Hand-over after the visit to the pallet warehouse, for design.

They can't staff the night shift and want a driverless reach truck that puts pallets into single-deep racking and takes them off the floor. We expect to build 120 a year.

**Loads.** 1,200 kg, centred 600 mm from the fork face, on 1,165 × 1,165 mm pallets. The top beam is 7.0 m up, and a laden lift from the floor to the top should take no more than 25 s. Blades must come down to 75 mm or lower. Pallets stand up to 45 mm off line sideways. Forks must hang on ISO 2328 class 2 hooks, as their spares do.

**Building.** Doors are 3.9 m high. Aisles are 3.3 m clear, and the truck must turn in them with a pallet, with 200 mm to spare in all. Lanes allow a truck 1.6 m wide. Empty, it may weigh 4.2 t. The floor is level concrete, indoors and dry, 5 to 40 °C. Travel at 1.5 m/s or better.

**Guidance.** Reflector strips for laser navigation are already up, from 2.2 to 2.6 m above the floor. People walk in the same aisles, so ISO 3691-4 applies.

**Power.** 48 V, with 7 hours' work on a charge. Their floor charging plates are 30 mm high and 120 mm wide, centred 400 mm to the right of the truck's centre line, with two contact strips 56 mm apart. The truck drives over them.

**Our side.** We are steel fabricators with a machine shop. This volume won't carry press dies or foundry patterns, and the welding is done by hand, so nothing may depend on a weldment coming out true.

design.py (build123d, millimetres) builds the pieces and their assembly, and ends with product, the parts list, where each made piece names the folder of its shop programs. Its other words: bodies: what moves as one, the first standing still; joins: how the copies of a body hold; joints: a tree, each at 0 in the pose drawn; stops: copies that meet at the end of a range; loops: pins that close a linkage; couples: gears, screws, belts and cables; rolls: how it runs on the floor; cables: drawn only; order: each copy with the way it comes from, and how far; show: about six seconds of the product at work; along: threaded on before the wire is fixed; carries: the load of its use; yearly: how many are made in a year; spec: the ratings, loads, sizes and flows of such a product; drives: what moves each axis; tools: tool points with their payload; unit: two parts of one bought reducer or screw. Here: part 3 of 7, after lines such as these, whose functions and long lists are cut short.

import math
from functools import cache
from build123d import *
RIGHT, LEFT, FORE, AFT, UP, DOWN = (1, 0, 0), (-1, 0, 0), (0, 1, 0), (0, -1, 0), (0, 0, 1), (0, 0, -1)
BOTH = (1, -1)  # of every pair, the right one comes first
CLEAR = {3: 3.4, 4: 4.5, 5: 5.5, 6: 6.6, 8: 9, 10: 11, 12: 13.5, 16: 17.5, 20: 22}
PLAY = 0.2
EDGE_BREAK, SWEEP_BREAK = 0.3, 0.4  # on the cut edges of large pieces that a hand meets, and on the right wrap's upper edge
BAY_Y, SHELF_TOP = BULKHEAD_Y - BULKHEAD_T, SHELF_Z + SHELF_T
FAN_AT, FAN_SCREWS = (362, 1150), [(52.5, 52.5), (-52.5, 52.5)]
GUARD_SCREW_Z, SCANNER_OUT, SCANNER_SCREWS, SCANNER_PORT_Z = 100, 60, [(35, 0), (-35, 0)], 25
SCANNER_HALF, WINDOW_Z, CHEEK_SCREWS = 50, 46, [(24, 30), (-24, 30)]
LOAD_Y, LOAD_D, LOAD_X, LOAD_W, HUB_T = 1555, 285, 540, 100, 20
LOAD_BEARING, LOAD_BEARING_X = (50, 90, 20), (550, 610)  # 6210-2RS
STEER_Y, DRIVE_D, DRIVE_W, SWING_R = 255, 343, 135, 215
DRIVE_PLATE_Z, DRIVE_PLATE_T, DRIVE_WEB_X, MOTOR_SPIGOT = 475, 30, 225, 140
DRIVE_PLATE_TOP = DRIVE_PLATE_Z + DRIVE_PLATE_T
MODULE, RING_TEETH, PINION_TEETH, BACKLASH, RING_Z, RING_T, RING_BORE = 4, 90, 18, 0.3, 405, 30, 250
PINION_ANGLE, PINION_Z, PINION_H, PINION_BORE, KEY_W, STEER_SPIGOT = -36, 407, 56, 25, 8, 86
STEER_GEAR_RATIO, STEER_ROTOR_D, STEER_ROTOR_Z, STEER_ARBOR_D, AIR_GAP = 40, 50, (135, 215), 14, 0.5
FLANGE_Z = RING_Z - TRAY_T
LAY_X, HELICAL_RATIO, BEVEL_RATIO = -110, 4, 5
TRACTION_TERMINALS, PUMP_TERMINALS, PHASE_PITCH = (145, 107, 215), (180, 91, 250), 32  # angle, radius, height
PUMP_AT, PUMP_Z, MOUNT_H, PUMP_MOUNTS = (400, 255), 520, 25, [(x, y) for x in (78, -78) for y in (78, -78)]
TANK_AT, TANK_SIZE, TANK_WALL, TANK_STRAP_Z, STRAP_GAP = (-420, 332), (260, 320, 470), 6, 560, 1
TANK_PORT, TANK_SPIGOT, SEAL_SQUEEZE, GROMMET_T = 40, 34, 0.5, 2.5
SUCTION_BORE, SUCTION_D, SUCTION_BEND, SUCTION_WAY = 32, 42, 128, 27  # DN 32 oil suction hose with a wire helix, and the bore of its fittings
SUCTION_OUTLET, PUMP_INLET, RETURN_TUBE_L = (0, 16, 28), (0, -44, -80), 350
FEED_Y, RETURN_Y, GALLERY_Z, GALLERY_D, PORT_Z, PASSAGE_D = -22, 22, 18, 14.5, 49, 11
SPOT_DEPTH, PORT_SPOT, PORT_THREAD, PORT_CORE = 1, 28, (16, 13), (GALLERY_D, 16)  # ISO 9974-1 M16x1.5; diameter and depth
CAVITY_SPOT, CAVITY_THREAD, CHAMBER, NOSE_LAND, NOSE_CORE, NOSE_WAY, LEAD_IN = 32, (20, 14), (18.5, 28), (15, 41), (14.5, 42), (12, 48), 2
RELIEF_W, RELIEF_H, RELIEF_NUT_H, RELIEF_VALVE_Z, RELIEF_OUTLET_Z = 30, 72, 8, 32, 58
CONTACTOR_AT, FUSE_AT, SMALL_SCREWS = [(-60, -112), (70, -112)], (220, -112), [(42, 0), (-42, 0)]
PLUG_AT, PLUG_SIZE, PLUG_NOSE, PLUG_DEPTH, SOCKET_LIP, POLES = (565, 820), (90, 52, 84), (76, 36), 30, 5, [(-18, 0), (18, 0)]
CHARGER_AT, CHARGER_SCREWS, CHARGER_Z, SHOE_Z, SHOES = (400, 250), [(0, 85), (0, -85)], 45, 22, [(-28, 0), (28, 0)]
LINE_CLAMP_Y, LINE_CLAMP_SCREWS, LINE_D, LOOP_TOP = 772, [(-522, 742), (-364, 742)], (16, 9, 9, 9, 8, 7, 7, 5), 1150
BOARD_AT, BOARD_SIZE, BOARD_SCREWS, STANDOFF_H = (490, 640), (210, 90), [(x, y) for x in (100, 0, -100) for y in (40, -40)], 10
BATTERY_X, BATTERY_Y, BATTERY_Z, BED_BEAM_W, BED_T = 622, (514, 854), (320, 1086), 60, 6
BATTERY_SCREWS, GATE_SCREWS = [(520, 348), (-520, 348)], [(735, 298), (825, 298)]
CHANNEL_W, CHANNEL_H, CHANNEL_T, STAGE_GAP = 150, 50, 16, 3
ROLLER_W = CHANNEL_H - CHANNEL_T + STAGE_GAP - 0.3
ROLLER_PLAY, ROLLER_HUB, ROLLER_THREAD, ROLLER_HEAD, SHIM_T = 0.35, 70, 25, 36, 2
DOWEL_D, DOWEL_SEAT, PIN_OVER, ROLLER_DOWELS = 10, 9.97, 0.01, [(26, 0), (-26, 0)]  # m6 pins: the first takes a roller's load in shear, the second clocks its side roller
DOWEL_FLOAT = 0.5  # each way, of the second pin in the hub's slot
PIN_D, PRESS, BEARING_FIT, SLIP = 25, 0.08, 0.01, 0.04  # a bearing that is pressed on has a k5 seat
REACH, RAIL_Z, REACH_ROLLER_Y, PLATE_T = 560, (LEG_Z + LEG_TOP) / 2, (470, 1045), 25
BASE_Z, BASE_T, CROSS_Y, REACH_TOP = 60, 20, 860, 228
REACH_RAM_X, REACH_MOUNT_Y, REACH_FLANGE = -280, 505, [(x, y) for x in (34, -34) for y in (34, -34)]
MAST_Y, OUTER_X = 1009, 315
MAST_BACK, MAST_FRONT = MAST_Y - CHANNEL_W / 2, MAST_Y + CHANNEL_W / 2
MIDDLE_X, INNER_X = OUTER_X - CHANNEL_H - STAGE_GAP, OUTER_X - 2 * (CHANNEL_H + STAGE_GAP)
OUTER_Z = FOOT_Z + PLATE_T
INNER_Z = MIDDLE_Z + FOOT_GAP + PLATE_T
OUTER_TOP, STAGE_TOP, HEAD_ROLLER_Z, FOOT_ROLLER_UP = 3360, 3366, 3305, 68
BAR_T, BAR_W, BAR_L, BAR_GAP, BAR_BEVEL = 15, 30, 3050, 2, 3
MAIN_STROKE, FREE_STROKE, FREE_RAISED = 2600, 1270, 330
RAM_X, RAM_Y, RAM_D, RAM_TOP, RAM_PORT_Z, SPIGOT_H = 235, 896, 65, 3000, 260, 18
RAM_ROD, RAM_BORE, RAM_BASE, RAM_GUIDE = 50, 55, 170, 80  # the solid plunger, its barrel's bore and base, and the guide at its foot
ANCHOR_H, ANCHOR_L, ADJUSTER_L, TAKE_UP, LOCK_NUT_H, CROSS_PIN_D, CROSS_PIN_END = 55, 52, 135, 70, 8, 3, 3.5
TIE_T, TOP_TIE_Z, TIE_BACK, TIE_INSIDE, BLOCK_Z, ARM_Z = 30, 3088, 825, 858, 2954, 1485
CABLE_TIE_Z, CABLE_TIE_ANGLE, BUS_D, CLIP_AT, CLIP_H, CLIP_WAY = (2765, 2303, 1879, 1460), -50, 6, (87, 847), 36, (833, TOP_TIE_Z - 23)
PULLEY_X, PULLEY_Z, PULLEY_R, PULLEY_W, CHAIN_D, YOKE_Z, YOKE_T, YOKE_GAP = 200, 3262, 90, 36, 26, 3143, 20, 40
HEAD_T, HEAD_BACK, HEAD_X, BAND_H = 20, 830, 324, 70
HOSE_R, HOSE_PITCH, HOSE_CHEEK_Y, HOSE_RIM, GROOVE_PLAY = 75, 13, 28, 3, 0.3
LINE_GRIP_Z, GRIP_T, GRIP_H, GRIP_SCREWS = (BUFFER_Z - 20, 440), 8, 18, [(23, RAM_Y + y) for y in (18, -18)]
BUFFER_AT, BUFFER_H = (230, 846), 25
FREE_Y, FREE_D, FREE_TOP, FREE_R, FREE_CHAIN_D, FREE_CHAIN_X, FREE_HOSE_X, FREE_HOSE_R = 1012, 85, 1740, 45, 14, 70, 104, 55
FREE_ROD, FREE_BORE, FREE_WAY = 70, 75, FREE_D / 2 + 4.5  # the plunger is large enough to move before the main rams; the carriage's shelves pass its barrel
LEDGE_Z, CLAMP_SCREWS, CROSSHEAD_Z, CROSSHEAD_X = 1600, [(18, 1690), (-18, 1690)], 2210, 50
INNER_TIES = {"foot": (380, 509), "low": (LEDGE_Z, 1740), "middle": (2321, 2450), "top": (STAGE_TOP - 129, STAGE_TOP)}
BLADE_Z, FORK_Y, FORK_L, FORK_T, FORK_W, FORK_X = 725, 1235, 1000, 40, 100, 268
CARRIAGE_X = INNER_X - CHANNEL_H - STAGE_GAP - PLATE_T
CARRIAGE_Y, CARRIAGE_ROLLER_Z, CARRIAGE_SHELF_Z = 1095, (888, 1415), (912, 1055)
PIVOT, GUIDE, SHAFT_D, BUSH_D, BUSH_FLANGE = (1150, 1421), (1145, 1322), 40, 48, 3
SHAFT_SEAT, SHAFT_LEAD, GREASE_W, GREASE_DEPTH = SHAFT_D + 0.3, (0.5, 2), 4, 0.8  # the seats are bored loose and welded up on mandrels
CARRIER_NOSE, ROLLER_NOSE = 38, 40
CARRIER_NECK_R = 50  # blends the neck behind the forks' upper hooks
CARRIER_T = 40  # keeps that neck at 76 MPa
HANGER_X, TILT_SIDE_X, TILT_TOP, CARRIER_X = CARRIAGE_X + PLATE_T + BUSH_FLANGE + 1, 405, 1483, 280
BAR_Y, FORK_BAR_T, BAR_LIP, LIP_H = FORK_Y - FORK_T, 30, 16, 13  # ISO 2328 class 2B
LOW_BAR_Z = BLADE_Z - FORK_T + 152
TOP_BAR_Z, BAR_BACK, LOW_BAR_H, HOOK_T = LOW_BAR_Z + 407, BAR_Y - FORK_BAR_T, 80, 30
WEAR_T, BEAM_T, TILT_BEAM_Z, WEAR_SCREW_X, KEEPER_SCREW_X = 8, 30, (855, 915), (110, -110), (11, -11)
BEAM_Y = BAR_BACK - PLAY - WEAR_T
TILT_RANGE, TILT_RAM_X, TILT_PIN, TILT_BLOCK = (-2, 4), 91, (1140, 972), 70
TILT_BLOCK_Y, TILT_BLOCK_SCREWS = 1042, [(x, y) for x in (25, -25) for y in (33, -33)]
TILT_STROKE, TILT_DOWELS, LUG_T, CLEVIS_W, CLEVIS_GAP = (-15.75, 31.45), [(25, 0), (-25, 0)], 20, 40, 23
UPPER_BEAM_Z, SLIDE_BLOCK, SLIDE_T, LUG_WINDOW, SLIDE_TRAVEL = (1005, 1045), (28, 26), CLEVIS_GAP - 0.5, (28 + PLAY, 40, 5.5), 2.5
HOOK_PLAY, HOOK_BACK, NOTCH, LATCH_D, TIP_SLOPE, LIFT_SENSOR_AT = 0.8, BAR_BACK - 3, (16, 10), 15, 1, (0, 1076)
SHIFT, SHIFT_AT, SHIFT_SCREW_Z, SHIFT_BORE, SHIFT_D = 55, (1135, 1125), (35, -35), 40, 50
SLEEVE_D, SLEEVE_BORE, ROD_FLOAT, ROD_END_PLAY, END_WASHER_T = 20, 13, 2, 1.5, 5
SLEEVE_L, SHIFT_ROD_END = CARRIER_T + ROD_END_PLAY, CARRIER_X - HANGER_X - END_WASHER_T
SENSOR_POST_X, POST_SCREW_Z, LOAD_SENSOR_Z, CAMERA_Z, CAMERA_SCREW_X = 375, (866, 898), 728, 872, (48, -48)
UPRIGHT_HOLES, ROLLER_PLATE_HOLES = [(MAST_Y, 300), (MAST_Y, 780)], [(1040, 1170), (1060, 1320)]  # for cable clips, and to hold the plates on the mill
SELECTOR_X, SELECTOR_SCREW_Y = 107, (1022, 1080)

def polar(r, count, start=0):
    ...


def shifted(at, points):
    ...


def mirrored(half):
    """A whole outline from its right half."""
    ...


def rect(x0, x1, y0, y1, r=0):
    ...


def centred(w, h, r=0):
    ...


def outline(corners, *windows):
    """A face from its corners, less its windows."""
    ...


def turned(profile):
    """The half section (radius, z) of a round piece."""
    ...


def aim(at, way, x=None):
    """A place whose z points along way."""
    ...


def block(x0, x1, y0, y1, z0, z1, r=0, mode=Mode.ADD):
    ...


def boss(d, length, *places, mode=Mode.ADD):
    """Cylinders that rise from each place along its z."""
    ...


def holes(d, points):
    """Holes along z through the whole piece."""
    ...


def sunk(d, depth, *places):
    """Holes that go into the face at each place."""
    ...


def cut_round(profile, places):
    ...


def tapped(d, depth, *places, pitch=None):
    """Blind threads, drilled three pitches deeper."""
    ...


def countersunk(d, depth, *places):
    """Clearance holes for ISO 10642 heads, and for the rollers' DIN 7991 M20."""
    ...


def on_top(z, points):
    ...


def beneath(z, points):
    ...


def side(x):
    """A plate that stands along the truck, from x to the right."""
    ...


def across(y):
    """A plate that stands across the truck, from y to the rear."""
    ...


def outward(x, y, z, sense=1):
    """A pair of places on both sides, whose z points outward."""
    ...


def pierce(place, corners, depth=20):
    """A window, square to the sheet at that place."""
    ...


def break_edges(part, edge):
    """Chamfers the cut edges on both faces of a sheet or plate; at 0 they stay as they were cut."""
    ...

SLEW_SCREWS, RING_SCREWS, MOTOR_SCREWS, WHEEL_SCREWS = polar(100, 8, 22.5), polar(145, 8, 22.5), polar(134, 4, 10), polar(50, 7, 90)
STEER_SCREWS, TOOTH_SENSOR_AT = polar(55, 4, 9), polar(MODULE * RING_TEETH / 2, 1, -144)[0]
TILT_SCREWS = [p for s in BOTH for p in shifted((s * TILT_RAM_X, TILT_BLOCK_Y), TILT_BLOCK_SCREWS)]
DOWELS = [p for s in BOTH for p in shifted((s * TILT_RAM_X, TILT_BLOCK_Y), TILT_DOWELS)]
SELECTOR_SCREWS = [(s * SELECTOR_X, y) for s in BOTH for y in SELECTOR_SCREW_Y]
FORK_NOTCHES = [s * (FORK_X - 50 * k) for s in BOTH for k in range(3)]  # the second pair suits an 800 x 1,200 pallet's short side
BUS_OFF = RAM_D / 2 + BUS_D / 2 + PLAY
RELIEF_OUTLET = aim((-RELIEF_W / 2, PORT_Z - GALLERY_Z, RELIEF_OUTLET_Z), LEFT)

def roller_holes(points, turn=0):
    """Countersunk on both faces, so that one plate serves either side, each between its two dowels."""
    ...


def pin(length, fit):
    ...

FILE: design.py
def make_inner_tie():
    """Lies flush between the rear flanges."""
    with BuildPart() as p:
        extrude(outline(rect(CHANNEL_H - INNER_X, INNER_X - CHANNEL_H, 0, INNER_TIES["middle"][1] - INNER_TIES["middle"][0])), amount=BAR_T)
    return p.part


def make_clamp_tie():
    """This tie of the inner stage holds the free-lift ram."""
    with BuildPart() as p:
        extrude(outline(rect(CHANNEL_H - INNER_X, INNER_X - CHANNEL_H, *INNER_TIES["low"])), amount=BAR_T)
        countersunk(8, BAR_T, *on_top(BAR_T, CLAMP_SCREWS))
    return p.part


def make_anchor_ledge():
    with BuildPart() as p:
        extrude(outline(mirrored([(FREE_CHAIN_X + 20, MAST_BACK + BAR_T), (FREE_CHAIN_X + 20, 988, 8)])), amount=PLATE_T)
        holes(FREE_D + 3, [(0, FREE_Y)])
        holes(CLEAR[16], [(s * FREE_CHAIN_X, FREE_Y - FREE_R) for s in BOTH])
    return p.part


def make_lifting_fin():
    """The eye by which the inner stage is slung."""
    y = MAST_BACK + BAR_T
    with BuildPart() as p:
        extrude(outline([(y, STAGE_TOP - 90), (y + 30, STAGE_TOP - 90), (1050, STAGE_TOP + 40, 15), (1050, 3468, 10), (825, 3456, 25), (790, STAGE_TOP + HEAD_T + 5, 10), (y - BAR_T, STAGE_TOP + HEAD_T + 5, 3),
                         (y - BAR_T, STAGE_TOP + 2), (y, STAGE_TOP + 2)]), amount=12)
        holes(32, [(985, 3420)])
    return p.part


def make_crosshead():
    """Sits on the free-lift ram; drawn about its axle"""
    with BuildPart() as p:
        block(-CROSSHEAD_X, CROSSHEAD_X, -25, 25, -50, 30)
        sunk(PIN_D, 2 * CROSSHEAD_X + 2, aim((CROSSHEAD_X, 0, 0), RIGHT))
        cut_round([(0, 1), (PIN_D / 2, 1), (PIN_D / 2, -22), (12.25, -22), (0, -29.36)], beneath(-50, [(0, 0)]))
        sunk(8, 18, aim((0, 25, -40), FORE))
    return p.part


def make_crosshead_axle():
    half = FREE_HOSE_X + HOSE_PITCH + 1 + PLAY
    with BuildPart() as p:
        revolve(Pos(0, 0, -half) * pin(2 * half, BEARING_FIT), Axis.Z)
        tapped(8, 16, Pos(0, 0, half), aim((0, 0, -half), DOWN))
    return p.part


def make_axle_washer():
    with BuildPart() as p:
        boss(40, 3)
        holes(CLEAR[8], [(0, 0)])
    return p.part


# ---------------------------------------------------------------- fork carriage, tilt frame, side shifter

def grease_way(y, z, nose, t=PLATE_T):
    """M6 for a nipple in a plate's front edge, drilled on into the bush's seat."""
    mouth = aim((y + nose, z, t / 2), RIGHT)
    sunk(6, 8, mouth)
    sunk(5, nose, mouth)


def make_roller_plate():
    """Runs in the inner stage; its nose carries the tilt shaft"""
    y, z = PIVOT
    with BuildPart() as p:
        extrude(outline([(960, 845, 20), (CARRIAGE_Y, 845), (CARRIAGE_Y, z - 60, 10), (y + ROLLER_NOSE, z - 38, 28), (y + ROLLER_NOSE, z + 37, 28), (CARRIAGE_Y, z + 37, 5), (CARRIAGE_Y, 1490), (960, 1490, 20)]), amount=PLATE_T)
        roller_holes([(MAST_Y, z) for z in CARRIAGE_ROLLER_Z])
        holes(BUSH_D, [PIVOT])
        grease_way(y, z, ROLLER_NOSE)
        holes(CLEAR[6], ROLLER_PLATE_HOLES)
    return p.part


def carriage_shelf():
    return outline(mirrored([(FREE_WAY, FREE_Y + FREE_WAY, 25), (FREE_WAY, 992), (CARRIAGE_X, 992), (CARRIAGE_X, CARRIAGE_Y)]))


def make_ram_shelf():
    with BuildPart() as p:
        extrude(carriage_shelf(), amount=PLATE_T)
        holes(CLEAR[8], TILT_SCREWS)
        holes(10, DOWELS)
        holes(18, [LIFT_SENSOR_AT])
    return p.part


def make_chain_shelf():
    with BuildPart() as p:
        extrude(carriage_shelf(), amount=PLATE_T)
        holes(CLEAR[16], [(s * FREE_CHAIN_X, FREE_Y + FREE_R) for s in BOTH])
        holes(CLEAR[6], SELECTOR_SCREWS)
    return p.part


def make_carriage_tie():
    with BuildPart() as p:
        extrude(outline(rect(-CARRIAGE_X, CARRIAGE_X, 1370, 1490)), amount=20)
    return p.part


def flanged_bush(length):
    """Flanged bronze bush of the tilt and guide shafts; pressing it in takes 0.08 of its play. Grease goes from the outer groove through two holes to the inner one."""
    bore, r, z = SHAFT_D / 2 + 0.1, (BUSH_D + PRESS) / 2, -length / 2
    with BuildPart() as p:
        revolve(turned([(bore + 0.5, -length), (r - 0.5, -length), (r, 1 - length), (r, 0), (29, 0), (29, BUSH_FLANGE), (bore + 0.5, BUSH_FLANGE), (bore, BUSH_FLANGE - 0.5), (bore, 0.5 - length)]), Axis.Z)
        for face in (bore, r):
            revolve(turned(rect(face - GREASE_DEPTH, face + GREASE_DEPTH, z - GREASE_W / 2, z + GREASE_W / 2)), Axis.Z, mode=Mode.SUBTRACT)
        sunk(3, 2 * r, aim((0, r, z), FORE))
    return p.part


def make_bush():
    return flanged_bush(PLATE_T)


def make_carrier_bush():
    return flanged_bush(CARRIER_T)


def make_carriage_shaft():
    half, r = TILT_SIDE_X + PLATE_T, SHAFT_D / 2
    with BuildPart() as p:
        revolve(turned([(0, -half), (r - SHAFT_LEAD[0], -half), (r, SHAFT_LEAD[1] - half), (r, half - SHAFT_LEAD[1]), (r - SHAFT_LEAD[0], half), (0, half)]), Axis.Z)
        tapped(12, 24, Pos(0, 0, half), aim((0, 0, -half), DOWN))
    return p.part


def make_tilt_side(edge=EDGE_BREAK):
    with BuildPart() as p:
        extrude(outline([(1092, 1080, 10), (1210, 1080, 35), (1210, TILT_TOP, 15), (1092, TILT_TOP, 10)]), amount=PLATE_T)
        break_edges(p.part, edge)
        holes(SHAFT_SEAT, [PIVOT, GUIDE])
    return p.part


def make_hanger(edge=EDGE_BREAK):
    with BuildPart() as p:
        extrude(outline([(1110, TILT_BEAM_Z[0], 10), (BEAM_Y, TILT_BEAM_Z[0]), (BEAM_Y, 1282, 10), (1186, 1302, 15), (1186, TILT_TOP - 20), (1110, TILT_TOP - 20)]), amount=PLATE_T)
        break_edges(p.part, edge)
        holes(SHAFT_SEAT, [PIVOT, GUIDE])
        holes(22, [SHIFT_AT])
        holes(CLEAR[10], [(SHIFT_AT[0], SHIFT_AT[1] + z) for z in SHIFT_SCREW_Z])
    return p.part


def make_tilt_tie():
    with BuildPart() as p:
        extrude(outline(rect(-TILT_SIDE_X, TILT_SIDE_X, 1115, 1190)), amount=20)
    return p.part


def make_tilt_beam():
    with BuildPart() as p:
        extrude(outline(rect(-HANGER_X, HANGER_X, *TILT_BEAM_Z)), amount=BEAM_T)
        holes(6, [(x, sum(TILT_BEAM_Z) / 2) for x in WEAR_SCREW_X])
        sunk(CLEAR[8], TILT_BEAM_Z[1] - TILT_BEAM_Z[0], *(aim((x, TILT_BEAM_Z[1], BEAM_T / 2), FORE) for x in KEEPER_SCREW_X))
    return p.part


def make_upper_beam():
    """Takes the upper ends of the tilt lugs"""
    with BuildPart() as p:
        extrude(outline(rect(-HANGER_X, HANGER_X, *UPPER_BEAM_Z)), amount=BEAM_T)
    return p.part


def lug_outline():
    y, low, high = TILT_PIN[0], TILT_BEAM_Z[1], UPPER_BEAM_Z[0]
    return [(BEAM_Y - BEAM_T, low), (BEAM_Y, low), (y + 32, low + 35, 30), (y + 32, high - 16, 15), (BEAM_Y, high), (BEAM_Y - BEAM_T, high), (y - 22, high - 12, 15), (y - 22, low + 25, 30)]


def make_tilt_lug():
    """A post between both beams, welded all round at each end; its 9.3 kN at rated load give the roots 45 MPa. A ram's slide block runs in its window"""
    with BuildPart() as p:
        extrude(outline(lug_outline(), shifted(TILT_PIN, centred(*LUG_WINDOW))), amount=LUG_T)
    return p.part


def make_slide_block():
    """Spreads a clevis pin's load over the flank of the lug's window, at 18 MPa"""
    with BuildPart() as p:
        extrude(outline(centred(*SLIDE_BLOCK)), amount=SLIDE_T)
        holes(16, [(0, 0)])
    return p.part


def make_wear_pad():
    with BuildPart() as p:
        extrude(outline(centred(300, 54, 4)), amount=WEAR_T)
        countersunk(6, WEAR_T + 1, *on_top(WEAR_T - 1, [(x, 0) for x in WEAR_SCREW_X]))
    return p.part


def make_keeper():
    """Hooks over the lower fork bar."""
    z, top = TILT_BEAM_Z[1], LOW_BAR_Z + LOW_BAR_H
    with BuildPart() as p:
        extrude(outline([(BEAM_Y - BEAM_T, z), (BEAM_Y, z), (BEAM_Y + 4, top + 4), (BAR_Y + 1.5, top + 4, 3), (BAR_Y + 1.5, top - 14), (BAR_Y + 18, top - 14), (BAR_Y + 18, z + 26, 10), (BEAM_Y - BEAM_T, z + 26)]), amount=40)
        sunk(8, 28, *(aim((BEAM_Y - BEAM_T / 2, z + 26, 20 + x), FORE) for x in KEEPER_SCREW_X))
    return p.part


def make_carrier():
    """Hangs the fork bars on the guide shaft."""
    y, z = GUIDE
    with BuildPart() as p:
        extrude(outline([(1128, 860, 10), (BAR_BACK, 860), (BAR_BACK, 1220), (1155, 1235, CARRIER_NECK_R), (1155, 1281, 8), (y + CARRIER_NOSE, 1296, 12), (y + CARRIER_NOSE, z + 38, 32), (y - 38, z + 38, 34), (y - 38, 1080, 100)]), amount=CARRIER_T)
        holes(BUSH_D, [GUIDE])
        grease_way(y, z, CARRIER_NOSE, CARRIER_T)
        holes(SLEEVE_D + 2 * ROD_FLOAT, [SHIFT_AT])
    return p.part


def make_rod_sleeve():
    """Clamped to the shift rod between two washers. The carrier floats on it, so that the sag of the laden forks does not bend the rod"""
    with BuildPart() as p:
        revolve(turned(rect(SLEEVE_BORE / 2, SLEEVE_D / 2, 0, SLEEVE_L)), Axis.Z)
    return p.part


def make_upper_fork_bar(edge=EDGE_BREAK):
    """ISO 2328 class 2 upper bar, with that standard's 16 mm notches for the forks' latch pins."""
    with BuildPart() as p:
        extrude(outline(rect(-345, 345, TOP_BAR_Z - 100, TOP_BAR_Z)), amount=FORK_BAR_T)
        break_edges(p.part, edge)
        block(-350, 350, TOP_BAR_Z - LIP_H, TOP_BAR_Z, BAR_LIP, FORK_BAR_T, mode=Mode.SUBTRACT)
        for x in FORK_NOTCHES:
            block(x - NOTCH[0] / 2, x + NOTCH[0] / 2, TOP_BAR_Z - NOTCH[1], TOP_BAR_Z + 9, 0, FORK_BAR_T, 3, mode=Mode.SUBTRACT)
    return p.part


def make_lower_fork_bar():
    """ISO 2328 class 2 lower bar."""
    with BuildPart() as p:
        x = SENSOR_POST_X + PLATE_T
        extrude(outline(rect(-x, x, LOW_BAR_Z, LOW_BAR_Z + LOW_BAR_H)), amount=FORK_BAR_T)
        block(-x, x, LOW_BAR_Z, LOW_BAR_Z + LIP_H, BAR_LIP, FORK_BAR_T, mode=Mode.SUBTRACT)
        holes(8, [(s * (x - PLATE_T / 2), z) for s in BOTH for z in POST_SCREW_Z])
        tapped(5, 12, *beneath(0, [(x, CAMERA_Z) for x in CAMERA_SCREW_X]))
    return p.part

def make_sensor_post(edge=EDGE_BREAK):
    with BuildPart() as p:
        extrude(outline(rect(BAR_Y, BAR_Y + 30, 700, 1010, 5)), amount=PLATE_T)
        break_edges(p.part, edge)
        sunk(CLEAR[8], 32, *(aim((BAR_Y + 30, z, PLATE_T / 2), RIGHT) for z in POST_SCREW_Z))
        sunk(12, 32, aim((BAR_Y + 30, LOAD_SENSOR_Z, PLATE_T / 2), RIGHT))
    return p.part


# ---------------------------------------------------------------- bought: fasteners

CAP_HEAD = {3: (5.5, 2.5), 4: (7, 3), 5: (8.5, 4), 6: (10, 5), 8: (13, 6), 10: (16, 8), 12: (18, 10), 16: (24, 14)}  # diameter, key
BUTTON_HEAD = {4: (7.6, 2.5), 5: (9.5, 3), 6: (10.5, 4), 8: (14, 5), 10: (17.5, 6)}
HEXAGON = {6: (10, 4, 5.2), 8: (13, 5.3, 6.8), 10: (16, 6.4, 8.4), 12: (18, 7.5, 10.8), 16: (24, 10, 14.8)}  # flats, head, nut


def hexagon(flats, z0, z1, mode=Mode.ADD):
    extrude(Pos(0, 0, z0) * outline(polar(flats / math.sqrt(3), 6)), amount=z1 - z0, mode=mode)


@cache
def make_fastener(code):
    """A standard screw, nut or stud from its name, such as ISO4762 M8x20."""
    kind, size = code.split(" M")
    d, length = (*map(int, size.split("x")), 0)[:2]
    r = d / 2
    shank = [(0, -length), (r - 0.5, -length), (r, 0.5 - length)]
    with BuildPart() as p:
        if kind == "ISO4762":
            head, key = CAP_HEAD[d]
            revolve(turned([*shank, (r, 0), (head / 2, 0), (head / 2, 0.9 * d), (head / 2 - 0.1 * d, d), (0, d)]), Axis.Z)
            hexagon(key, 0.45 * d, d, Mode.SUBTRACT)
        elif kind == "ISO7380":
            head, key = BUTTON_HEAD[d]
            revolve(turned([*shank, (r, 0), (head / 2, 0), (head / 2, 0.1 * d), (0.36 * head, 0.42 * d, 0.5 * d), (0.22 * head, 0.55 * d), (0, 0.55 * d)]), Axis.Z)
            hexagon(key, 0.15 * d, d, Mode.SUBTRACT)
        elif kind == "ISO10642":
            revolve(turned([*shank, (r, -0.62 * d), (1.12 * d, 0), (0, 0)]), Axis.Z)
            hexagon(round(0.63 * d), -0.44 * d, 0, Mode.SUBTRACT)
        elif kind == "DIN7991":
            revolve(turned([*shank, (r, r - ROLLER_HEAD / 2), (ROLLER_HEAD / 2, 0), (0, 0)]), Axis.Z)
            hexagon(12, -6, 0, Mode.SUBTRACT)
        elif kind == "ISO4017":
            revolve(turned([*shank, (r, 0), (0, 0)]), Axis.Z)
            hexagon(HEXAGON[d][0], 0, HEXAGON[d][1])
        elif kind in ("ISO4026", "ROD"):
            revolve(turned([*shank, (r, 0), (0, 0)]), Axis.Z)
            if kind == "ISO4026":
                hexagon(r, -0.65 * d, 0, Mode.SUBTRACT)
        elif kind == "STUD":
            revolve(turned([(0, 0), (r + 0.75, 0), (r + 0.75, 1), (r, 1), (r, length - 0.6), (r - 0.6, length), (0, length)]), Axis.Z)
        else:
            flats, _, high = HEXAGON[d]
            hexagon(flats, 0, r if kind == "ISO4035" else high)
            if kind == "ISO7040":
                boss(0.9 * flats, high + 0.3 * d)
            if kind == "DIN6923":
                boss(1.42 * flats, 1.2)
            holes(d, [(0, 0)])
    return p.part


def make_ring(bore, d, width, z=0):
    """A bearing ring, lens ring or ring nut."""
    with BuildPart() as p:
        boss(d, width, Pos(0, 0, z))
        holes(bore, [(0, 0)])
    return p.part


def make_standoff():
    with BuildPart() as p:
        hexagon(5.5, 0, STANDOFF_H)
        boss(3, 4.5, Pos(0, 0, -4.5))
        sunk(3, 7, Pos(0, 0, STANDOFF_H))
    return p.part


def make_dowel():
    with BuildPart() as p:
        revolve(turned([(0, 0), (4.5, 0), (5, 2), (5, 22), (4.5, 24), (0, 24)]), Axis.Z)
    return p.part


@cache
def make_pin(d, length, bore):
    """A pull dowel or a spring pin, from its outer end down."""
    r = (d + PIN_OVER) / 2
    with BuildPart() as p:
        revolve(turned([(0, -length), (0.45 * d, -length), (r, 0.2 * d - length), (r, 0), (0, 0)]), Axis.Z)
        sunk(*bore, Pos())
    return p.part


def make_grease_nipple():
    with BuildPart() as p:
        revolve(turned([(0, -5.5), (3, -5.5), (3, 0), (2.2, 3), (2.2, 5.5), (3.25, 7.5, 1.5), (2, 10), (0, 10)]), Axis.Z)
        hexagon(7, 0, 3)
    return p.part


def make_clevis_pin():
    """A hardened shoulder screw; its nut seats on the shoulder."""
    with BuildPart() as p:
        revolve(turned([(0, -11), (12, -11), (12, 0), (7.98, 0), (7.98, CLEVIS_W), (6, CLEVIS_W), (6, CLEVIS_W + 17), (5, CLEVIS_W + 18), (0, CLEVIS_W + 18)]), Axis.Z)
        hexagon(8, -11, -5, Mode.SUBTRACT)
    return p.part


# ---------------------------------------------------------------- bought: wheels and drives

def make_tyre(d, width, rim):
    with BuildPart() as p:
        revolve(turned([(rim, -width / 2), (d / 2, 3 - width / 2, 8), (d / 2, width / 2 - 3, 8), (rim, width / 2)]), Axis.Z)
    return p.part


def make_load_hub():
    w, seat, inner = LOAD_W / 2, LOAD_BEARING[1] / 2 - 0.01, (LOAD_BEARING_X[1] - LOAD_BEARING_X[0] - LOAD_BEARING[2]) / 2
    half = [(seat - 4, inner), (seat, inner), (seat, w - 2), (60, w - 2), (68, 14, 6), (98, 14, 6), (104, w), (118, w)]
    with BuildPart() as p:
        revolve(turned(half + [(c[0], -c[1], *c[2:]) for c in reversed(half)]), Axis.Z)
    return p.part


def make_drive_rim():
    w = DRIVE_W / 2
    with BuildPart() as p:
        revolve(turned([(30, -10), (122, -10, 10), (128, -w), (140, -w), (140, w), (128, w), (122, 5, 10), (30, 5)]), Axis.Z)
        holes(CLEAR[12], WHEEL_SCREWS)
    return p.part


AXLE = side(0) * Pos(0, DRIVE_D / 2)


def make_gearbox():
    """The steered case: a helical stage above the wheel and a bevel stage beside it."""
    with BuildPart() as p:
        boss(320, 20, Pos(0, 0, FLANGE_Z - 20))
        boss(RING_BORE - 0.1, 11, Pos(0, 0, FLANGE_Z))
        boss(192, 35, Pos(LAY_X, 0, RING_Z - 55))
        boss(90, 35, Pos(0, 0, RING_Z - 55))
        block(-160, -74, -48, 48, DRIVE_D / 2, RING_Z - 50, 18)
        boss(236, 91, AXLE * Pos(0, 0, -165))
        boss(90, 44, AXLE * Pos(0, 0, -76))
        boss(182, 25, Pos(LAY_X, 0, 356), mode=Mode.SUBTRACT)
        boss(50, 25, Pos(0, 0, 356), mode=Mode.SUBTRACT)
        boss(208, 70, AXLE * Pos(0, 0, -152), mode=Mode.SUBTRACT)
        boss(46, 50, Pos(LAY_X, 0, 240), mode=Mode.SUBTRACT)
        boss(30.1, 116, Pos(LAY_X, 0, 280), mode=Mode.SUBTRACT)
        boss(50.1, 132, AXLE * Pos(0, 0, -161), mode=Mode.SUBTRACT)
        boss(40.1, 40, Pos(0, 0, 380), mode=Mode.SUBTRACT)
        boss(10, 18, *on_top(FLANGE_Z - 18, RING_SCREWS), mode=Mode.SUBTRACT)
    return p.part


def make_gearbox_input():
    r = -LAY_X / (HELICAL_RATIO + 1)
    with BuildPart() as p:
        revolve(turned([(0, 356.2), (r, 356.2), (r, 380.8), (20, 380.8), (20, 490), (14, 490), (14, 440), (0, 440)]), Axis.Z)
        block(0, 17.3, -KEY_W / 2, KEY_W / 2, 440, 490, mode=Mode.SUBTRACT)
    return p.part


def make_gearbox_layshaft():
    r = -LAY_X * HELICAL_RATIO / (HELICAL_RATIO + 1) - 0.5
    with BuildPart() as p:
        revolve(turned([(0, 245), (16, 245), (100 / BEVEL_RATIO, 271), (15, 274), (15, 356.2), (r, 356.2), (r, 380.8), (15, 380.8), (15, 395), (0, 395)]), Axis.Z)
    return p.part


def make_gearbox_output():
    with BuildPart() as p:
        revolve(turned([(0, -160), (25, -160), (25, -100), (68, -100), (74, -93.2), (100, -89.4), (100, -82.2), (25, -82.2), (25, -31.8), (65, -31.8), (65, -10), (29.95, -10), (29.95, 3), (0, 3)]), Axis.Z)
        sunk(12, 20, *on_top(-10, WHEEL_SCREWS))
    return p.part


def make_slewing_inner():
    z = RING_Z + RING_T
    with BuildPart() as p:
        revolve(turned([(60, z + 3), (120, z + 3), (120, z + 13), (125, z + 18), (120, z + 23), (120, DRIVE_PLATE_Z), (MOTOR_SPIGOT / 2 - 0.05, DRIVE_PLATE_Z), (MOTOR_SPIGOT / 2 - 0.05, DRIVE_PLATE_Z + 10), (60, DRIVE_PLATE_Z + 10)]), Axis.Z)
        sunk(10, 25, *on_top(DRIVE_PLATE_Z, SLEW_SCREWS))
    return p.part


def make_slewing_outer():
    z = RING_Z + RING_T
    with BuildPart() as p:
        revolve(turned([(120.1, z), (165, z), (165, z + 35), (120.1, z + 35), (120.1, z + 23), (125.1, z + 18), (120.1, z + 13)]), Axis.Z)
        holes(CLEAR[10], RING_SCREWS)
        sunk(18, 11, *on_top(z + 35, RING_SCREWS))
    return p.part


def terminal_face(angle, r, z):
    return Rot(0, 0, angle) * aim((r + 14, 0, z), RIGHT, FORE)


def phase_studs(place, z=0):
    return [place * Pos(k * PHASE_PITCH, 0, z) for k in (-1, 0, 1)]


def terminal_board(place):
    """Three M8 studs on the side of a motor."""
    extrude(place * outline(centred(3 * PHASE_PITCH, 36, 6)), amount=-28)
    boss(8, 16, *phase_studs(place))


def make_traction_motor():
    with BuildPart() as p:
        revolve(turned([(17.6, -8), (MOTOR_SPIGOT / 2 - 0.05, -8), (MOTOR_SPIGOT / 2 - 0.05, 0), (118, 0), (118, 30), (107, 36), (107, 260), (61, 260), (61, 30), (17.6, 30)]), Axis.Z)
        terminal_board(terminal_face(*TRACTION_TERMINALS))
        boss(36, 16, *on_top(0, MOTOR_SCREWS))
        holes(CLEAR[10], MOTOR_SCREWS)
    return p.part


def make_end_shield(d, z, h, bore):
    """The vented aluminium end of a motor."""
    with BuildPart() as p:
        revolve(turned([(bore / 2, z), (d / 2, z), (d / 2, z + h, 0.06 * d), (bore / 2, z + h)]), Axis.Z)
        with Locations((0, 0, z + 0.5 * h)), PolarLocations(d / 2, 20):
            Box(0.12 * d, 0.07 * d, 0.6 * h, mode=Mode.SUBTRACT)
    return p.part


def make_traction_brake():
    """Springs clamp the disc when the coil is off; the encoder sits on top."""
    with BuildPart() as p:
        revolve(turned([(70, 335), (86, 335), (86, 395, 4), (29, 395), (29, 435, 3), (0, 435), (0, 425), (14.1, 425), (14.1, 357.2), (70, 357.2)]), Axis.Z)
    return p.part


def make_traction_rotor():
    with BuildPart() as p:
        revolve(turned([(0, -62), (13, -62), (14, -61), (14, -12), (17.5, -12), (17.5, 30.2), (25, 30.2), (25, 60), (60, 60), (60, 240), (25, 240), (25, 259.8), (17.5, 259.8), (17.5, 345), (66, 345), (66, 357), (14, 357), (14, 422), (0, 422)]), Axis.Z)
        block(0, 17.1, -KEY_W / 2, KEY_W / 2, -58, -18)
    return p.part


def make_steering_motor():
    """The case of a two-stage planetary gearbox, and the motor's stator above it."""
    with BuildPart() as p:
        revolve(turned([(16.05, -25), (STEER_SPIGOT / 2 - 0.05, -25), (STEER_SPIGOT / 2 - 0.05, 0), (65, 0), (65, 12), (46, 12), (46, 110), (48, 112), (48, 250), (0, 250), (0, 60), (30, 60), (30, 30), (16.05, 30)]), Axis.Z)
        holes(STEER_ARBOR_D + 0.1, [(0, 0)])
        boss(STEER_ROTOR_D + 2 * AIR_GAP, STEER_ROTOR_Z[1] - STEER_ROTOR_Z[0] + 2 * PLAY, Pos(0, 0, STEER_ROTOR_Z[0] - PLAY), mode=Mode.SUBTRACT)
        holes(CLEAR[8], STEER_SCREWS)
    return p.part


def make_steering_rotor():
    """It drives the sun wheel below and the encoder above: 2.3 N m at 2,500 rpm give 400 N m at the wheel through 40:1 and 5:1."""
    with BuildPart() as p:
        boss(STEER_ARBOR_D, 230, Pos(0, 0, 60))
        boss(STEER_ROTOR_D, STEER_ROTOR_Z[1] - STEER_ROTOR_Z[0], Pos(0, 0, STEER_ROTOR_Z[0]))
    return p.part


def make_steering_shaft():
    r, z = (PINION_BORE - SLIP) / 2, PINION_Z - DRIVE_PLATE_TOP
    with BuildPart() as p:
        revolve(turned([(0, z), (r - 1, z), (r, z + 1), (r, z + PINION_H), (16, z + PINION_H), (16, 30.2), (29.9, 30.2), (29.9, 59.8), (0, 59.8)]), Axis.Z)
        block(0, PINION_BORE / 2 + 3, 0.05 - KEY_W / 2, KEY_W / 2 - 0.05, z + 4, z + PINION_H - 4)
    return p.part


def make_proximity_sensor(d, reach):
    """A threaded barrel with its lock nut and an M12 plug."""
    with BuildPart() as p:
        boss(d, reach + 22, Pos(0, 0, -reach))
        hexagon(d + 5, 0, 4)
        boss(10, 34)
    return p.part


def nipple(d, *places):
    boss(d + 6, 8, *places)
    boss(d, 22, *places)


def make_pump_motor():
    with BuildPart() as p:
        block(-98, 98, -98, 98, 0, 15, 20)
        boss(182, 330)
        terminal_board(terminal_face(*PUMP_TERMINALS))
        holes(CLEAR[8], PUMP_MOUNTS)
    return p.part


def make_pump():
    with BuildPart() as p:
        boss(110, 15, Pos(0, 0, -15))
        block(-42, 42, -50, 50, -115, -15, 16)
        nipple(16, aim((0, 26, -115), DOWN))
        nipple(SUCTION_BORE, aim(PUMP_INLET, AFT))
    return p.part


def make_rubber_mount():
    with BuildPart() as p:
        revolve(turned([(0, -10), (4, -10), (4, 0), (20, 0), (20, 3), (16, MOUNT_H / 2, 15), (20, MOUNT_H - 3), (20, MOUNT_H), (4, MOUNT_H), (4, MOUNT_H - 12), (0, MOUNT_H - 12)]), Axis.Z)
    return p.part


def barbed(hole, wall, length):
    """The outside of a spigot that snaps through a wall, from its tip to its shoulder."""
    r = hole / 2 - 0.02
    return [(r - 1, -length), (r + 0.5, -wall - 0.6), (r + 0.5, -wall - 0.1), (r, -wall - 0.1), (r, 0)]


def make_grommet(hole, wall, bore=None):
    bore = (bore or hole - 6) / 2
    with BuildPart() as p:
        revolve(turned([(bore, -wall - 3), *barbed(hole, wall, wall + 3), (hole / 2 + 3, 0), (hole / 2 + 3, GROMMET_T, 1.5), (bore, GROMMET_T, 1.5)]), Axis.Z)
    return p.part


def tank_spigot():
    """Squeezes a tank seal by 14%, and hooks under it."""
    return barbed(TANK_SPIGOT, GROMMET_T + TANK_WALL + 3, 20)


def make_return_filter():
    """Its tube ends under the oil even at full lift"""
    outlet = aim((44, 0, 26), RIGHT)
    with BuildPart() as p:
        revolve(turned([(10, -RETURN_TUBE_L), (12, -RETURN_TUBE_L), *tank_spigot(), (46, 0), (46, 50), (50, 50), (50, 62, 8), (0, 68), (0, 46), (38, 46), (38, 8), (10, 8)]), Axis.Z)
        nipple(18, outlet)
        sunk(14, 32, outlet * Pos(0, 0, 22))
    return p.part


def make_filler_cap():
    with BuildPart() as p:
        revolve(turned([(0, -20), *tank_spigot(), (23, 0), (23, 25), (30, 25), (30, 48, 5), (0, 48)]), Axis.Z)
    return p.part


def make_suction_elbow():
    outlet = aim(SUCTION_OUTLET, FORE)
    with BuildPart() as p:
        revolve(turned([(0, -20), *tank_spigot(), (25, 0), (25, 52, 4), (0, 52)]), Axis.Z)
        nipple(SUCTION_BORE, outlet)
        sunk(SUCTION_WAY + 1, 64, aim((0, 0, -20), DOWN))
        sunk(SUCTION_WAY, 38, outlet * Pos(0, 0, 22))
    return p.part


def make_cartridge(knob=False):
    """A two-way seat valve with one coil; the lowering valve has a knob that lets the load down without current."""
    nose, thread = NOSE_LAND[0] / 2 - 0.03, CAVITY_THREAD[0] / 2
    with BuildPart() as p:
        revolve(turned([(0, -40), (nose, -40), (nose, -27), (8, -26), (8, -12), (thread, -12), (thread, 0), (8, 0), (8, 14), (19, 14), (19, 68, 3), (8, 68), (8, 76), (0, 76)]), Axis.Z)
        hexagon(27, 0, 10)
        if knob:
            boss(24, 14, Pos(0, 0, 76))
    return p.part


def make_pressure_sensor():
    with BuildPart() as p:
        boss(16, 11, Pos(0, 0, -11))
        hexagon(22, 0, 10)
        boss(20, 48)
    return p.part


def make_lift_relief_valve():
    """Stands in the lift's work port on a swivel stud. Oil passes straight up to the lift hose; over its setting the cartridge spills it through the side outlet"""
    half = RELIEF_W / 2
    cartridge = aim((half, 0, RELIEF_VALVE_Z), RIGHT)
    with BuildPart() as p:
        boss(16, 11, Pos(0, 0, -11))
        hexagon(22, 0, RELIEF_NUT_H)
        block(-half, half, -half, RELIEF_OUTLET.position.Y + 12, RELIEF_NUT_H, RELIEF_H, 1)
        boss(24, 12, cartridge)
        boss(18, 45, cartridge)
        nipple(15, RELIEF_OUTLET)
        sunk(*PORT_THREAD, Pos(0, 0, RELIEF_H))
        holes(PASSAGE_D, [(0, 0)])
        sunk(10, 22 + half, RELIEF_OUTLET * Pos(0, 0, 22))
    return p.part


def make_hose_fitting():
    with BuildPart() as p:
        boss(16, 11, Pos(0, 0, -11))
        hexagon(22, 0, 9)
        boss(15, 30)
        holes(10, [(0, 0)])
    return p.part


def make_hose_elbow():
    with BuildPart() as p:
        boss(16, 11, Pos(0, 0, -11))
        hexagon(22, 0, 6)
        block(-9, 9, -9, 9, 6, 26, 3)
        boss(15, 30, aim((0, 0, 16), FORE))
        sunk(10, 33, aim((0, 0, -11), DOWN))
        sunk(9, 30, aim((0, 30, 16), FORE))
    return p.part


def make_gallery_plug():
    with BuildPart() as p:
        boss(16, 11, Pos(0, 0, -11))
        hexagon(22, 0, 8)
    return p.part


# ---------------------------------------------------------------- bought: cylinders, rollers, chain anchors, forks

def barrel(d, z0, z1, bore, b0, b1, rod):
    """The half section of a cylinder's barrel, with its gland at z1."""
    return turned([(0, z0), (d / 2, z0), (d / 2, z1), (rod / 2 + 0.05, z1), (rod / 2 + 0.05, b1), (bore / 2, b1), (bore / 2, b0), (0, b0)])


def piston(bore, z, length, rod, end):
    return [(0, z), (bore / 2 - 0.05, z), (bore / 2 - 0.05, z + length), (rod / 2, z + length), (rod / 2, end)]


def spigot(end):
    return [(PIN_D / 2 - 0.05, end), (PIN_D / 2 - 0.05, end + SPIGOT_H - 1), (PIN_D / 2 - 1, end + SPIGOT_H), (0, end + SPIGOT_H)]


def make_reach_barrel():
    with BuildPart() as p:
        revolve(barrel(62, -370, 290, 50, -340, REACH - 300, 28), Axis.Z)
        extrude(outline(centred(94, 94, 12), centred(60, 60, 29.9)), amount=15)
        holes(CLEAR[10], REACH_FLANGE)
        nipple(12, *beneath(-370, [(0, 15), (0, -15)]))
    return p.part


def make_reach_rod():
    end = CROSS_Y - PLATE_T - REACH_MOUNT_Y
    with BuildPart() as p:
        revolve(turned([*piston(50, -340, 40, 28, end - 32), (20, end - 32), (20, end), (0, end)]), Axis.Z)
        sunk(16, 26, Pos(0, 0, end))
    return p.part


def make_lift_barrel():
    with BuildPart() as p:
        revolve(barrel(RAM_D, 0, RAM_TOP - OUTER_Z, RAM_BORE, RAM_BASE, RAM_BASE + RAM_GUIDE + MAIN_STROKE, RAM_ROD), Axis.Z)
        sunk(12, 22, aim((0, 0, 0), DOWN))
        sunk(16, 16, aim((-RAM_D / 2, 0, RAM_PORT_Z - OUTER_Z), LEFT))
    return p.part


def make_lift_rod():
    end = YOKE_Z - OUTER_Z
    with BuildPart() as p:
        revolve(turned(piston(RAM_BORE, RAM_BASE, RAM_GUIDE, RAM_ROD, end) + spigot(end)), Axis.Z)
    return p.part


def make_free_barrel():
    top, z = FREE_TOP - INNER_Z, CLAMP_SCREWS[0][1] - INNER_Z
    with BuildPart() as p:
        revolve(barrel(FREE_D, 0, top, FREE_BORE, top - 70 - FREE_STROKE, top - 20, FREE_ROD), Axis.Z)
        block(-32, 32, MAST_BACK + BAR_T - FREE_Y, -FREE_BORE / 2 - 1.5, z - 20, z + 20)
        sunk(8, 14, *(aim((x, MAST_BACK + BAR_T - FREE_Y, z), AFT) for x, _ in CLAMP_SCREWS))
        sunk(12, 22, aim((0, 0, 0), DOWN))
        nipple(16, aim((0, 2 - FREE_D / 2, 50), AFT))
    return p.part


def make_free_rod():
    end = CROSSHEAD_Z - 50 - INNER_Z
    with BuildPart() as p:
        revolve(turned(piston(FREE_BORE, FREE_TOP - INNER_Z - 70 - FREE_STROKE + FREE_RAISED, 50, FREE_ROD, end) + spigot(end)), Axis.Z)
    return p.part


TILT_AXIS = aim((0, 0, TILT_BLOCK / 2), FORE, RIGHT)


def make_tilt_barrel():
    with BuildPart() as p:
        block(-TILT_BLOCK / 2, TILT_BLOCK / 2, -46, 46, 0, TILT_BLOCK, 4)
        boss(40, 20 + TILT_STROKE[1] - TILT_STROKE[0], TILT_AXIS * Pos(0, 0, TILT_STROKE[0] - 21), mode=Mode.SUBTRACT)
        boss(20.1, 50, TILT_AXIS, mode=Mode.SUBTRACT)
        sunk(8, 17, *beneath(0, TILT_BLOCK_SCREWS))
        sunk(10, 13, *beneath(0, TILT_DOWELS))
    return p.part


def make_tilt_rod():
    eye, z = TILT_PIN[0] - TILT_BLOCK_Y, TILT_BLOCK / 2
    with BuildPart() as p:
        add(TILT_AXIS * Solid.revolve(turned([*piston(40, -21, 20, 20, eye - 30), (0, eye - 30)]), 360, Axis.Z))
        extrude(side(PLAY / 2 - CLEVIS_W / 2) * outline([(eye - 34, z - 16), (eye + 16, z - 16, 15), (eye + 16, z + 16, 15), (eye - 34, z + 16)]), amount=CLEVIS_W - PLAY)
        block(-CLEVIS_GAP / 2, CLEVIS_GAP / 2, eye - 25, eye + 20, 0, TILT_BLOCK, mode=Mode.SUBTRACT)
        sunk(16, CLEVIS_W + 1, aim((CLEVIS_W / 2, eye, z), RIGHT))
    return p.part


def make_shift_barrel():
    with BuildPart() as p:
        revolve(barrel(SHIFT_D, -60 - 2 * SHIFT, 0, SHIFT_BORE, -40 - 2 * SHIFT, -20, 20), Axis.Z)
        extrude(outline(centred(40, 92, 8), centred(36, 36, 17.9)), amount=-20)
        sunk(10, 18, *on_top(0, [(0, y) for y in SHIFT_SCREW_Z]))
    return p.part


def make_shift_rod():
    with BuildPart() as p:
        revolve(turned([*piston(SHIFT_BORE, -40 - SHIFT, 20, 20, SHIFT_ROD_END), (0, SHIFT_ROD_END)]), Axis.Z)
        sunk(12, 24, Pos(0, 0, SHIFT_ROD_END))
    return p.part


@cache
def make_roller(track, turn=0):
    """A combined roller: its ring runs between the flanges, its small side roller on the web."""
    r, w = track / 2 - ROLLER_PLAY, ROLLER_W - SHIM_T
    with BuildPart() as p:
        revolve(turned([(0, 0), (ROLLER_HUB / 2, 0), (ROLLER_HUB / 2, 2), (r, 2, 3), (r, w - 2, 3), (0, w - 2)]), Axis.Z)
        boss(13, 30, Rot(0, 0, turn) * aim((-15, 0, w - 6.5), RIGHT))
        sunk(20, ROLLER_THREAD, aim((0, 0, 0), DOWN))
        sunk(DOWEL_D + SLIP, 15, *beneath(0, ROLLER_DOWELS[:1]))
        with BuildSketch(), Locations(ROLLER_DOWELS[1]):
            SlotCenterToCenter(2 * DOWEL_FLOAT, DOWEL_D + SLIP)
        extrude(amount=15, mode=Mode.SUBTRACT)
    return p.part


def make_chain_anchor(stud):
    """The chain's pin lies along x; a cross pin in the stud's end keeps the nut on."""
    with BuildPart() as p:
        extrude(side(-12) * outline([(-12, 0), (12, 0), (12, ANCHOR_H, 10), (-12, ANCHOR_H, 10)]), amount=24)
        boss(16, stud, Pos(0, 0, -stud))
        boss(6, 28, aim((-14, 0, 42), RIGHT))
        sunk(CROSS_PIN_D, 17, aim((8, 0, CROSS_PIN_END - stud), RIGHT))
    return p.part


FORK_TIP = Pos(FORK_Y + FORK_L, BLADE_Z - 5, FORK_W / 2) * Rot(0, 0, TIP_SLOPE) * Rot(0, 90, 0)
LATCH_SEAT = aim((BAR_Y - BAR_LIP / 2, TOP_BAR_Z + HOOK_T, FORK_W / 2), FORE)


def make_fork():
    """A forged fork arm with ISO 2328 class 2B hooks, drilled along its blade for the lead of a sensor in its tip."""
    tip, sole, lip, top = FORK_Y + FORK_L, BLADE_Z - FORK_T, BAR_Y - BAR_LIP - HOOK_PLAY, TOP_BAR_Z + HOOK_T
    seat, nose = LOW_BAR_Z - HOOK_PLAY, TOP_BAR_Z - LIP_H + 2.5
    with BuildPart() as p:
        extrude(outline([(BAR_Y, sole, 45), (1720, sole, 800), (tip, BLADE_Z - 10, 1.5), (tip, BLADE_Z, 1.5), (FORK_Y, BLADE_Z, 20), (FORK_Y, top, 15), (HOOK_BACK, top, 8), (HOOK_BACK, nose), (lip, nose), (lip, TOP_BAR_Z),
                         (BAR_Y, TOP_BAR_Z), (BAR_Y, seat), (lip, seat), (lip, seat + LIP_H), (HOOK_BACK, seat + LIP_H), (HOOK_BACK, seat - HOOK_T, 8), (BAR_Y, seat - HOOK_T - 12, 10)]), amount=FORK_W)
        sunk(18, 22, LATCH_SEAT)
        sunk(LATCH_D + PLAY, HOOK_T, LATCH_SEAT)
        sunk(7.7, 3, FORK_TIP)
        sunk(6, 40, FORK_TIP)
        sunk(4.5, FORK_L + FORK_T, FORK_TIP)
    return p.part


def make_fork_latch():
    """A sprung pin, screwed into the upper hook, that drops into a notch of the bar"""
    r, end = LATCH_D / 2, 1 - HOOK_T - NOTCH[1]
    with BuildPart() as p:
        revolve(turned([(0, end), (r - 2, end), (r, end + 2), (r, -18), (9, -18), (9, 0), (4, 0), (4, 9), (10, 9), (10, 14, 2), (0, 14)]), Axis.Z)
        hexagon(19, 0, 5)
    return p.part


def make_tip_sensor():
    """Screwed into a fork's tip, up to its collar"""
    with BuildPart() as p:
        boss(6, 36, Pos(0, 0, -37))
        boss(7.5, 2, Pos(0, 0, -3))
    return p.part


def make_buffer():
    with BuildPart() as p:
        revolve(turned([(0, -12), (4, -12), (4, 0), (12, 0), (12, BUFFER_H, 3), (0, BUFFER_H)]), Axis.Z)
    return p.part


def make_valve_box():
    """The selector valve, and the junction box of the same size, on the fork carriage."""
    with BuildPart() as p:
        block(-20, 20, SELECTOR_SCREW_Y[0] - 10, SELECTOR_SCREW_Y[1] + 10, 0, 60, 4)
        sunk(6, 14, *beneath(0, [(0, y) for y in SELECTOR_SCREW_Y]))
    return p.part


# ---------------------------------------------------------------- bought: electrics

def make_case(w, h, high, screws, d, studs=(), fins=0):
    """A cased unit on a 6 mm base with screw holes, terminal studs or cooling fins."""
    with BuildPart() as p:
        block(-w / 2, w / 2, -h / 2, h / 2, 0, high, 4)
        x, y = (max(abs(at[k]) for at in screws) for k in (0, 1))
        block(-max(w / 2, x + 8), max(w / 2, x + 8), -max(h / 2, y + 8), max(h / 2, y + 8), 0, 6, 4)
        holes(CLEAR[d], screws)
        if studs:
            boss(16, 5, *on_top(high, studs))
            boss(8, 16, *on_top(high, studs))
        if fins:
            with Locations((0, 0, high)), GridLocations((w - 20) / fins, 0, fins, 1):
                Box((w - 20) / fins / 2, h, 16, mode=Mode.SUBTRACT)
    return p.part


def make_battery():
    """Cells, their management and ballast in a steel case with lifting holes; its socket lies flush in the top, ahead of the hood."""
    with BuildPart() as p:
        block(-BATTERY_X, BATTERY_X, *BATTERY_Y, *BATTERY_Z, 8)
        for y in (608, 773):
            sunk(44, 2, *outward(BATTERY_X, y, 1048))
            sunk(24, 25, *outward(BATTERY_X, y, 1048))
        sunk(10, 18, *(aim((x, BATTERY_Y[1], z), FORE) for x, z in BATTERY_SCREWS))
        for play, z0, z1 in ((1, -SOCKET_LIP, 0), (5, -PLUG_DEPTH - 2, -SOCKET_LIP)):
            extrude(Pos(*PLUG_AT, BATTERY_Z[1] + z0) * outline(centred(*(v + play for v in PLUG_NOSE), 8)), amount=z1 - z0, mode=Mode.SUBTRACT)
        boss(10, PLUG_DEPTH - 4, *on_top(BATTERY_Z[1] - PLUG_DEPTH - 2, shifted(PLUG_AT, POLES)))
    return p.part


def make_battery_plug():
    """Hangs on its leads and is pulled up by its handle, without tools; its nose shrouds the contacts and latches under the socket's lip."""
    w, d, h = PLUG_SIZE
    y = PLUG_NOSE[1] / 2
    with BuildPart() as p:
        block(-w / 2, w / 2, -d / 2, d / 2, 0, h, 6)
        extrude(outline(centred(*PLUG_NOSE, 8)), amount=-PLUG_DEPTH)
        extrude(side(-10) * outline(mirrored([(y, -SOCKET_LIP - 6), (y + 1.1, -SOCKET_LIP - 0.7), (y + 1.1, -SOCKET_LIP - 0.1)])), amount=20)
        extrude(across(7) * outline(rect(-w / 2, w / 2, h - 20, h + 38, 12), rect(9 - w / 2, w / 2 - 9, h - 10, h + 28, 6)), amount=14)
        sunk(16, PLUG_DEPTH + 20, *beneath(-PLUG_DEPTH, POLES))
    return p.part


def make_plug_contact():
    """A pole of the battery plug: a sprung sleeve, set back in the nose."""
    with BuildPart() as p:
        revolve(turned([(6, 5 - PLUG_DEPTH), (8, 5 - PLUG_DEPTH), (8, 20), (0, 20), (0, 0), (5, 0), (5, 7 - PLUG_DEPTH)]), Axis.Z)
    return p.part


def make_charging_shoe():
    """A sprung copper shoe, the lowest thing in its track; it rides up a floor plate 30 high, which passes under skirt and reach base"""
    with BuildPart() as p:
        extrude(side(-15) * outline(mirrored([(62, 0), (62, 4), (24, CHARGER_Z - SHOE_Z, 20)])), amount=30)
    return p.part


def make_horn():
    with BuildPart() as p:
        block(-50, 50, -12, 12, 0, 6, 4)
        revolve(turned([(0, 0), (22, 0), (22, 20), (33, 24), (33, 38, 3), (24, 40), (24, 36), (0, 42)]), Axis.Z)
        holes(CLEAR[6], SMALL_SCREWS)
    return p.part


def make_grip(corners, lines, screws):
    """A split, rubber-lined clamp for upright lines (x, y, diameter)."""
    with BuildPart() as p:
        extrude(outline(corners), amount=GRIP_H)
        for x, y, d in lines:
            holes(d, [(x, y)])
        holes(CLEAR[5], screws)
    return p.part


def make_line_clamp(screws, lines):
    """Grips hoses and cables (x, diameter) where they leave the hood."""
    (x0, y), (x1, _) = screws
    with BuildPart() as p:
        block(x0 - 10, x1 + 10, y - 8, LINE_CLAMP_Y, 0, 6, 3)
        block(x0 - 10, x1 + 10, LINE_CLAMP_Y - 20, LINE_CLAMP_Y, 0, 72, 3)
        holes(CLEAR[5], screws)
        for x, d in lines:
            sunk(d + 0.4, 22, aim((x, LINE_CLAMP_Y, LOOP_TOP - SHELF_TOP), FORE))
    return p.part


def make_cable_clip():
    """Holds the bus cable under the top tie."""
    x, y = CLIP_AT
    with BuildPart() as p:
        block(x - 15, x + 15, TIE_BACK + 1, y + 7, TOP_TIE_Z - CLIP_H, TOP_TIE_Z, 2)
        holes(CLEAR[5], [CLIP_AT])
        sunk(BUS_D + PLAY, 31, aim((x + 15, *CLIP_WAY), RIGHT))
    return p.part


def make_cable_tie():
    """Drawn about the ram that it binds the bus cable to."""
    r, t = RAM_D / 2, 1.2
    with BuildPart() as p:
        boss(2 * (r + t), 5)
        boss(BUS_D + 2 * t + PLAY, 5, Pos(BUS_OFF, 0))
        block(-3.5, 3.5, -r - 5, -r, 0, 5)
        holes(RAM_D, [(0, 0)])
        holes(BUS_D + PLAY, [(BUS_OFF, 0)])
    return p.part


def make_fan():
    with BuildPart() as p:
        block(-60, 60, -60, 60, 0, 25, 6)
        holes(114, [(0, 0)])
        boss(44, 25)
        with Locations((0, 0, 23)), PolarLocations(39, 4, 45):
            Box(42, 5, 4)
        for r in (30, 39, 48):
            revolve(turned(rect(r, r + 2, 22, 25)), Axis.Z)
        with Locations((0, 0, 11)), PolarLocations(37, 7):
            Box(35, 24, 1.6, rotation=(35, 0, 0))
        holes(CLEAR[4], FAN_SCREWS)
    return p.part

def make_scanner_base():
    with BuildPart() as p:
        block(-SCANNER_HALF, SCANNER_HALF, -SCANNER_HALF, SCANNER_HALF, 0, 13, 8)
        sunk(6, 12, *beneath(0, SCANNER_SCREWS))
    return p.part


def cheek_places(x):
    return [outward(x, y, z)[k] for k in (0, 1) for y, z in CHEEK_SCREWS]


def make_scanner_head():
    with BuildPart() as p:
        block(-SCANNER_HALF, SCANNER_HALF, -48, SCANNER_HALF, 13, WINDOW_Z, 8)
        revolve(turned([(0, WINDOW_Z), (38, WINDOW_Z), (47, 77), (47, 82, 2), (0, 82)]), Axis.Z)
        sunk(5, 8, *cheek_places(SCANNER_HALF))
        pierce(aim((0, -48, 29), AFT, RIGHT), centred(56, 18, 2), 2)
    return p.part
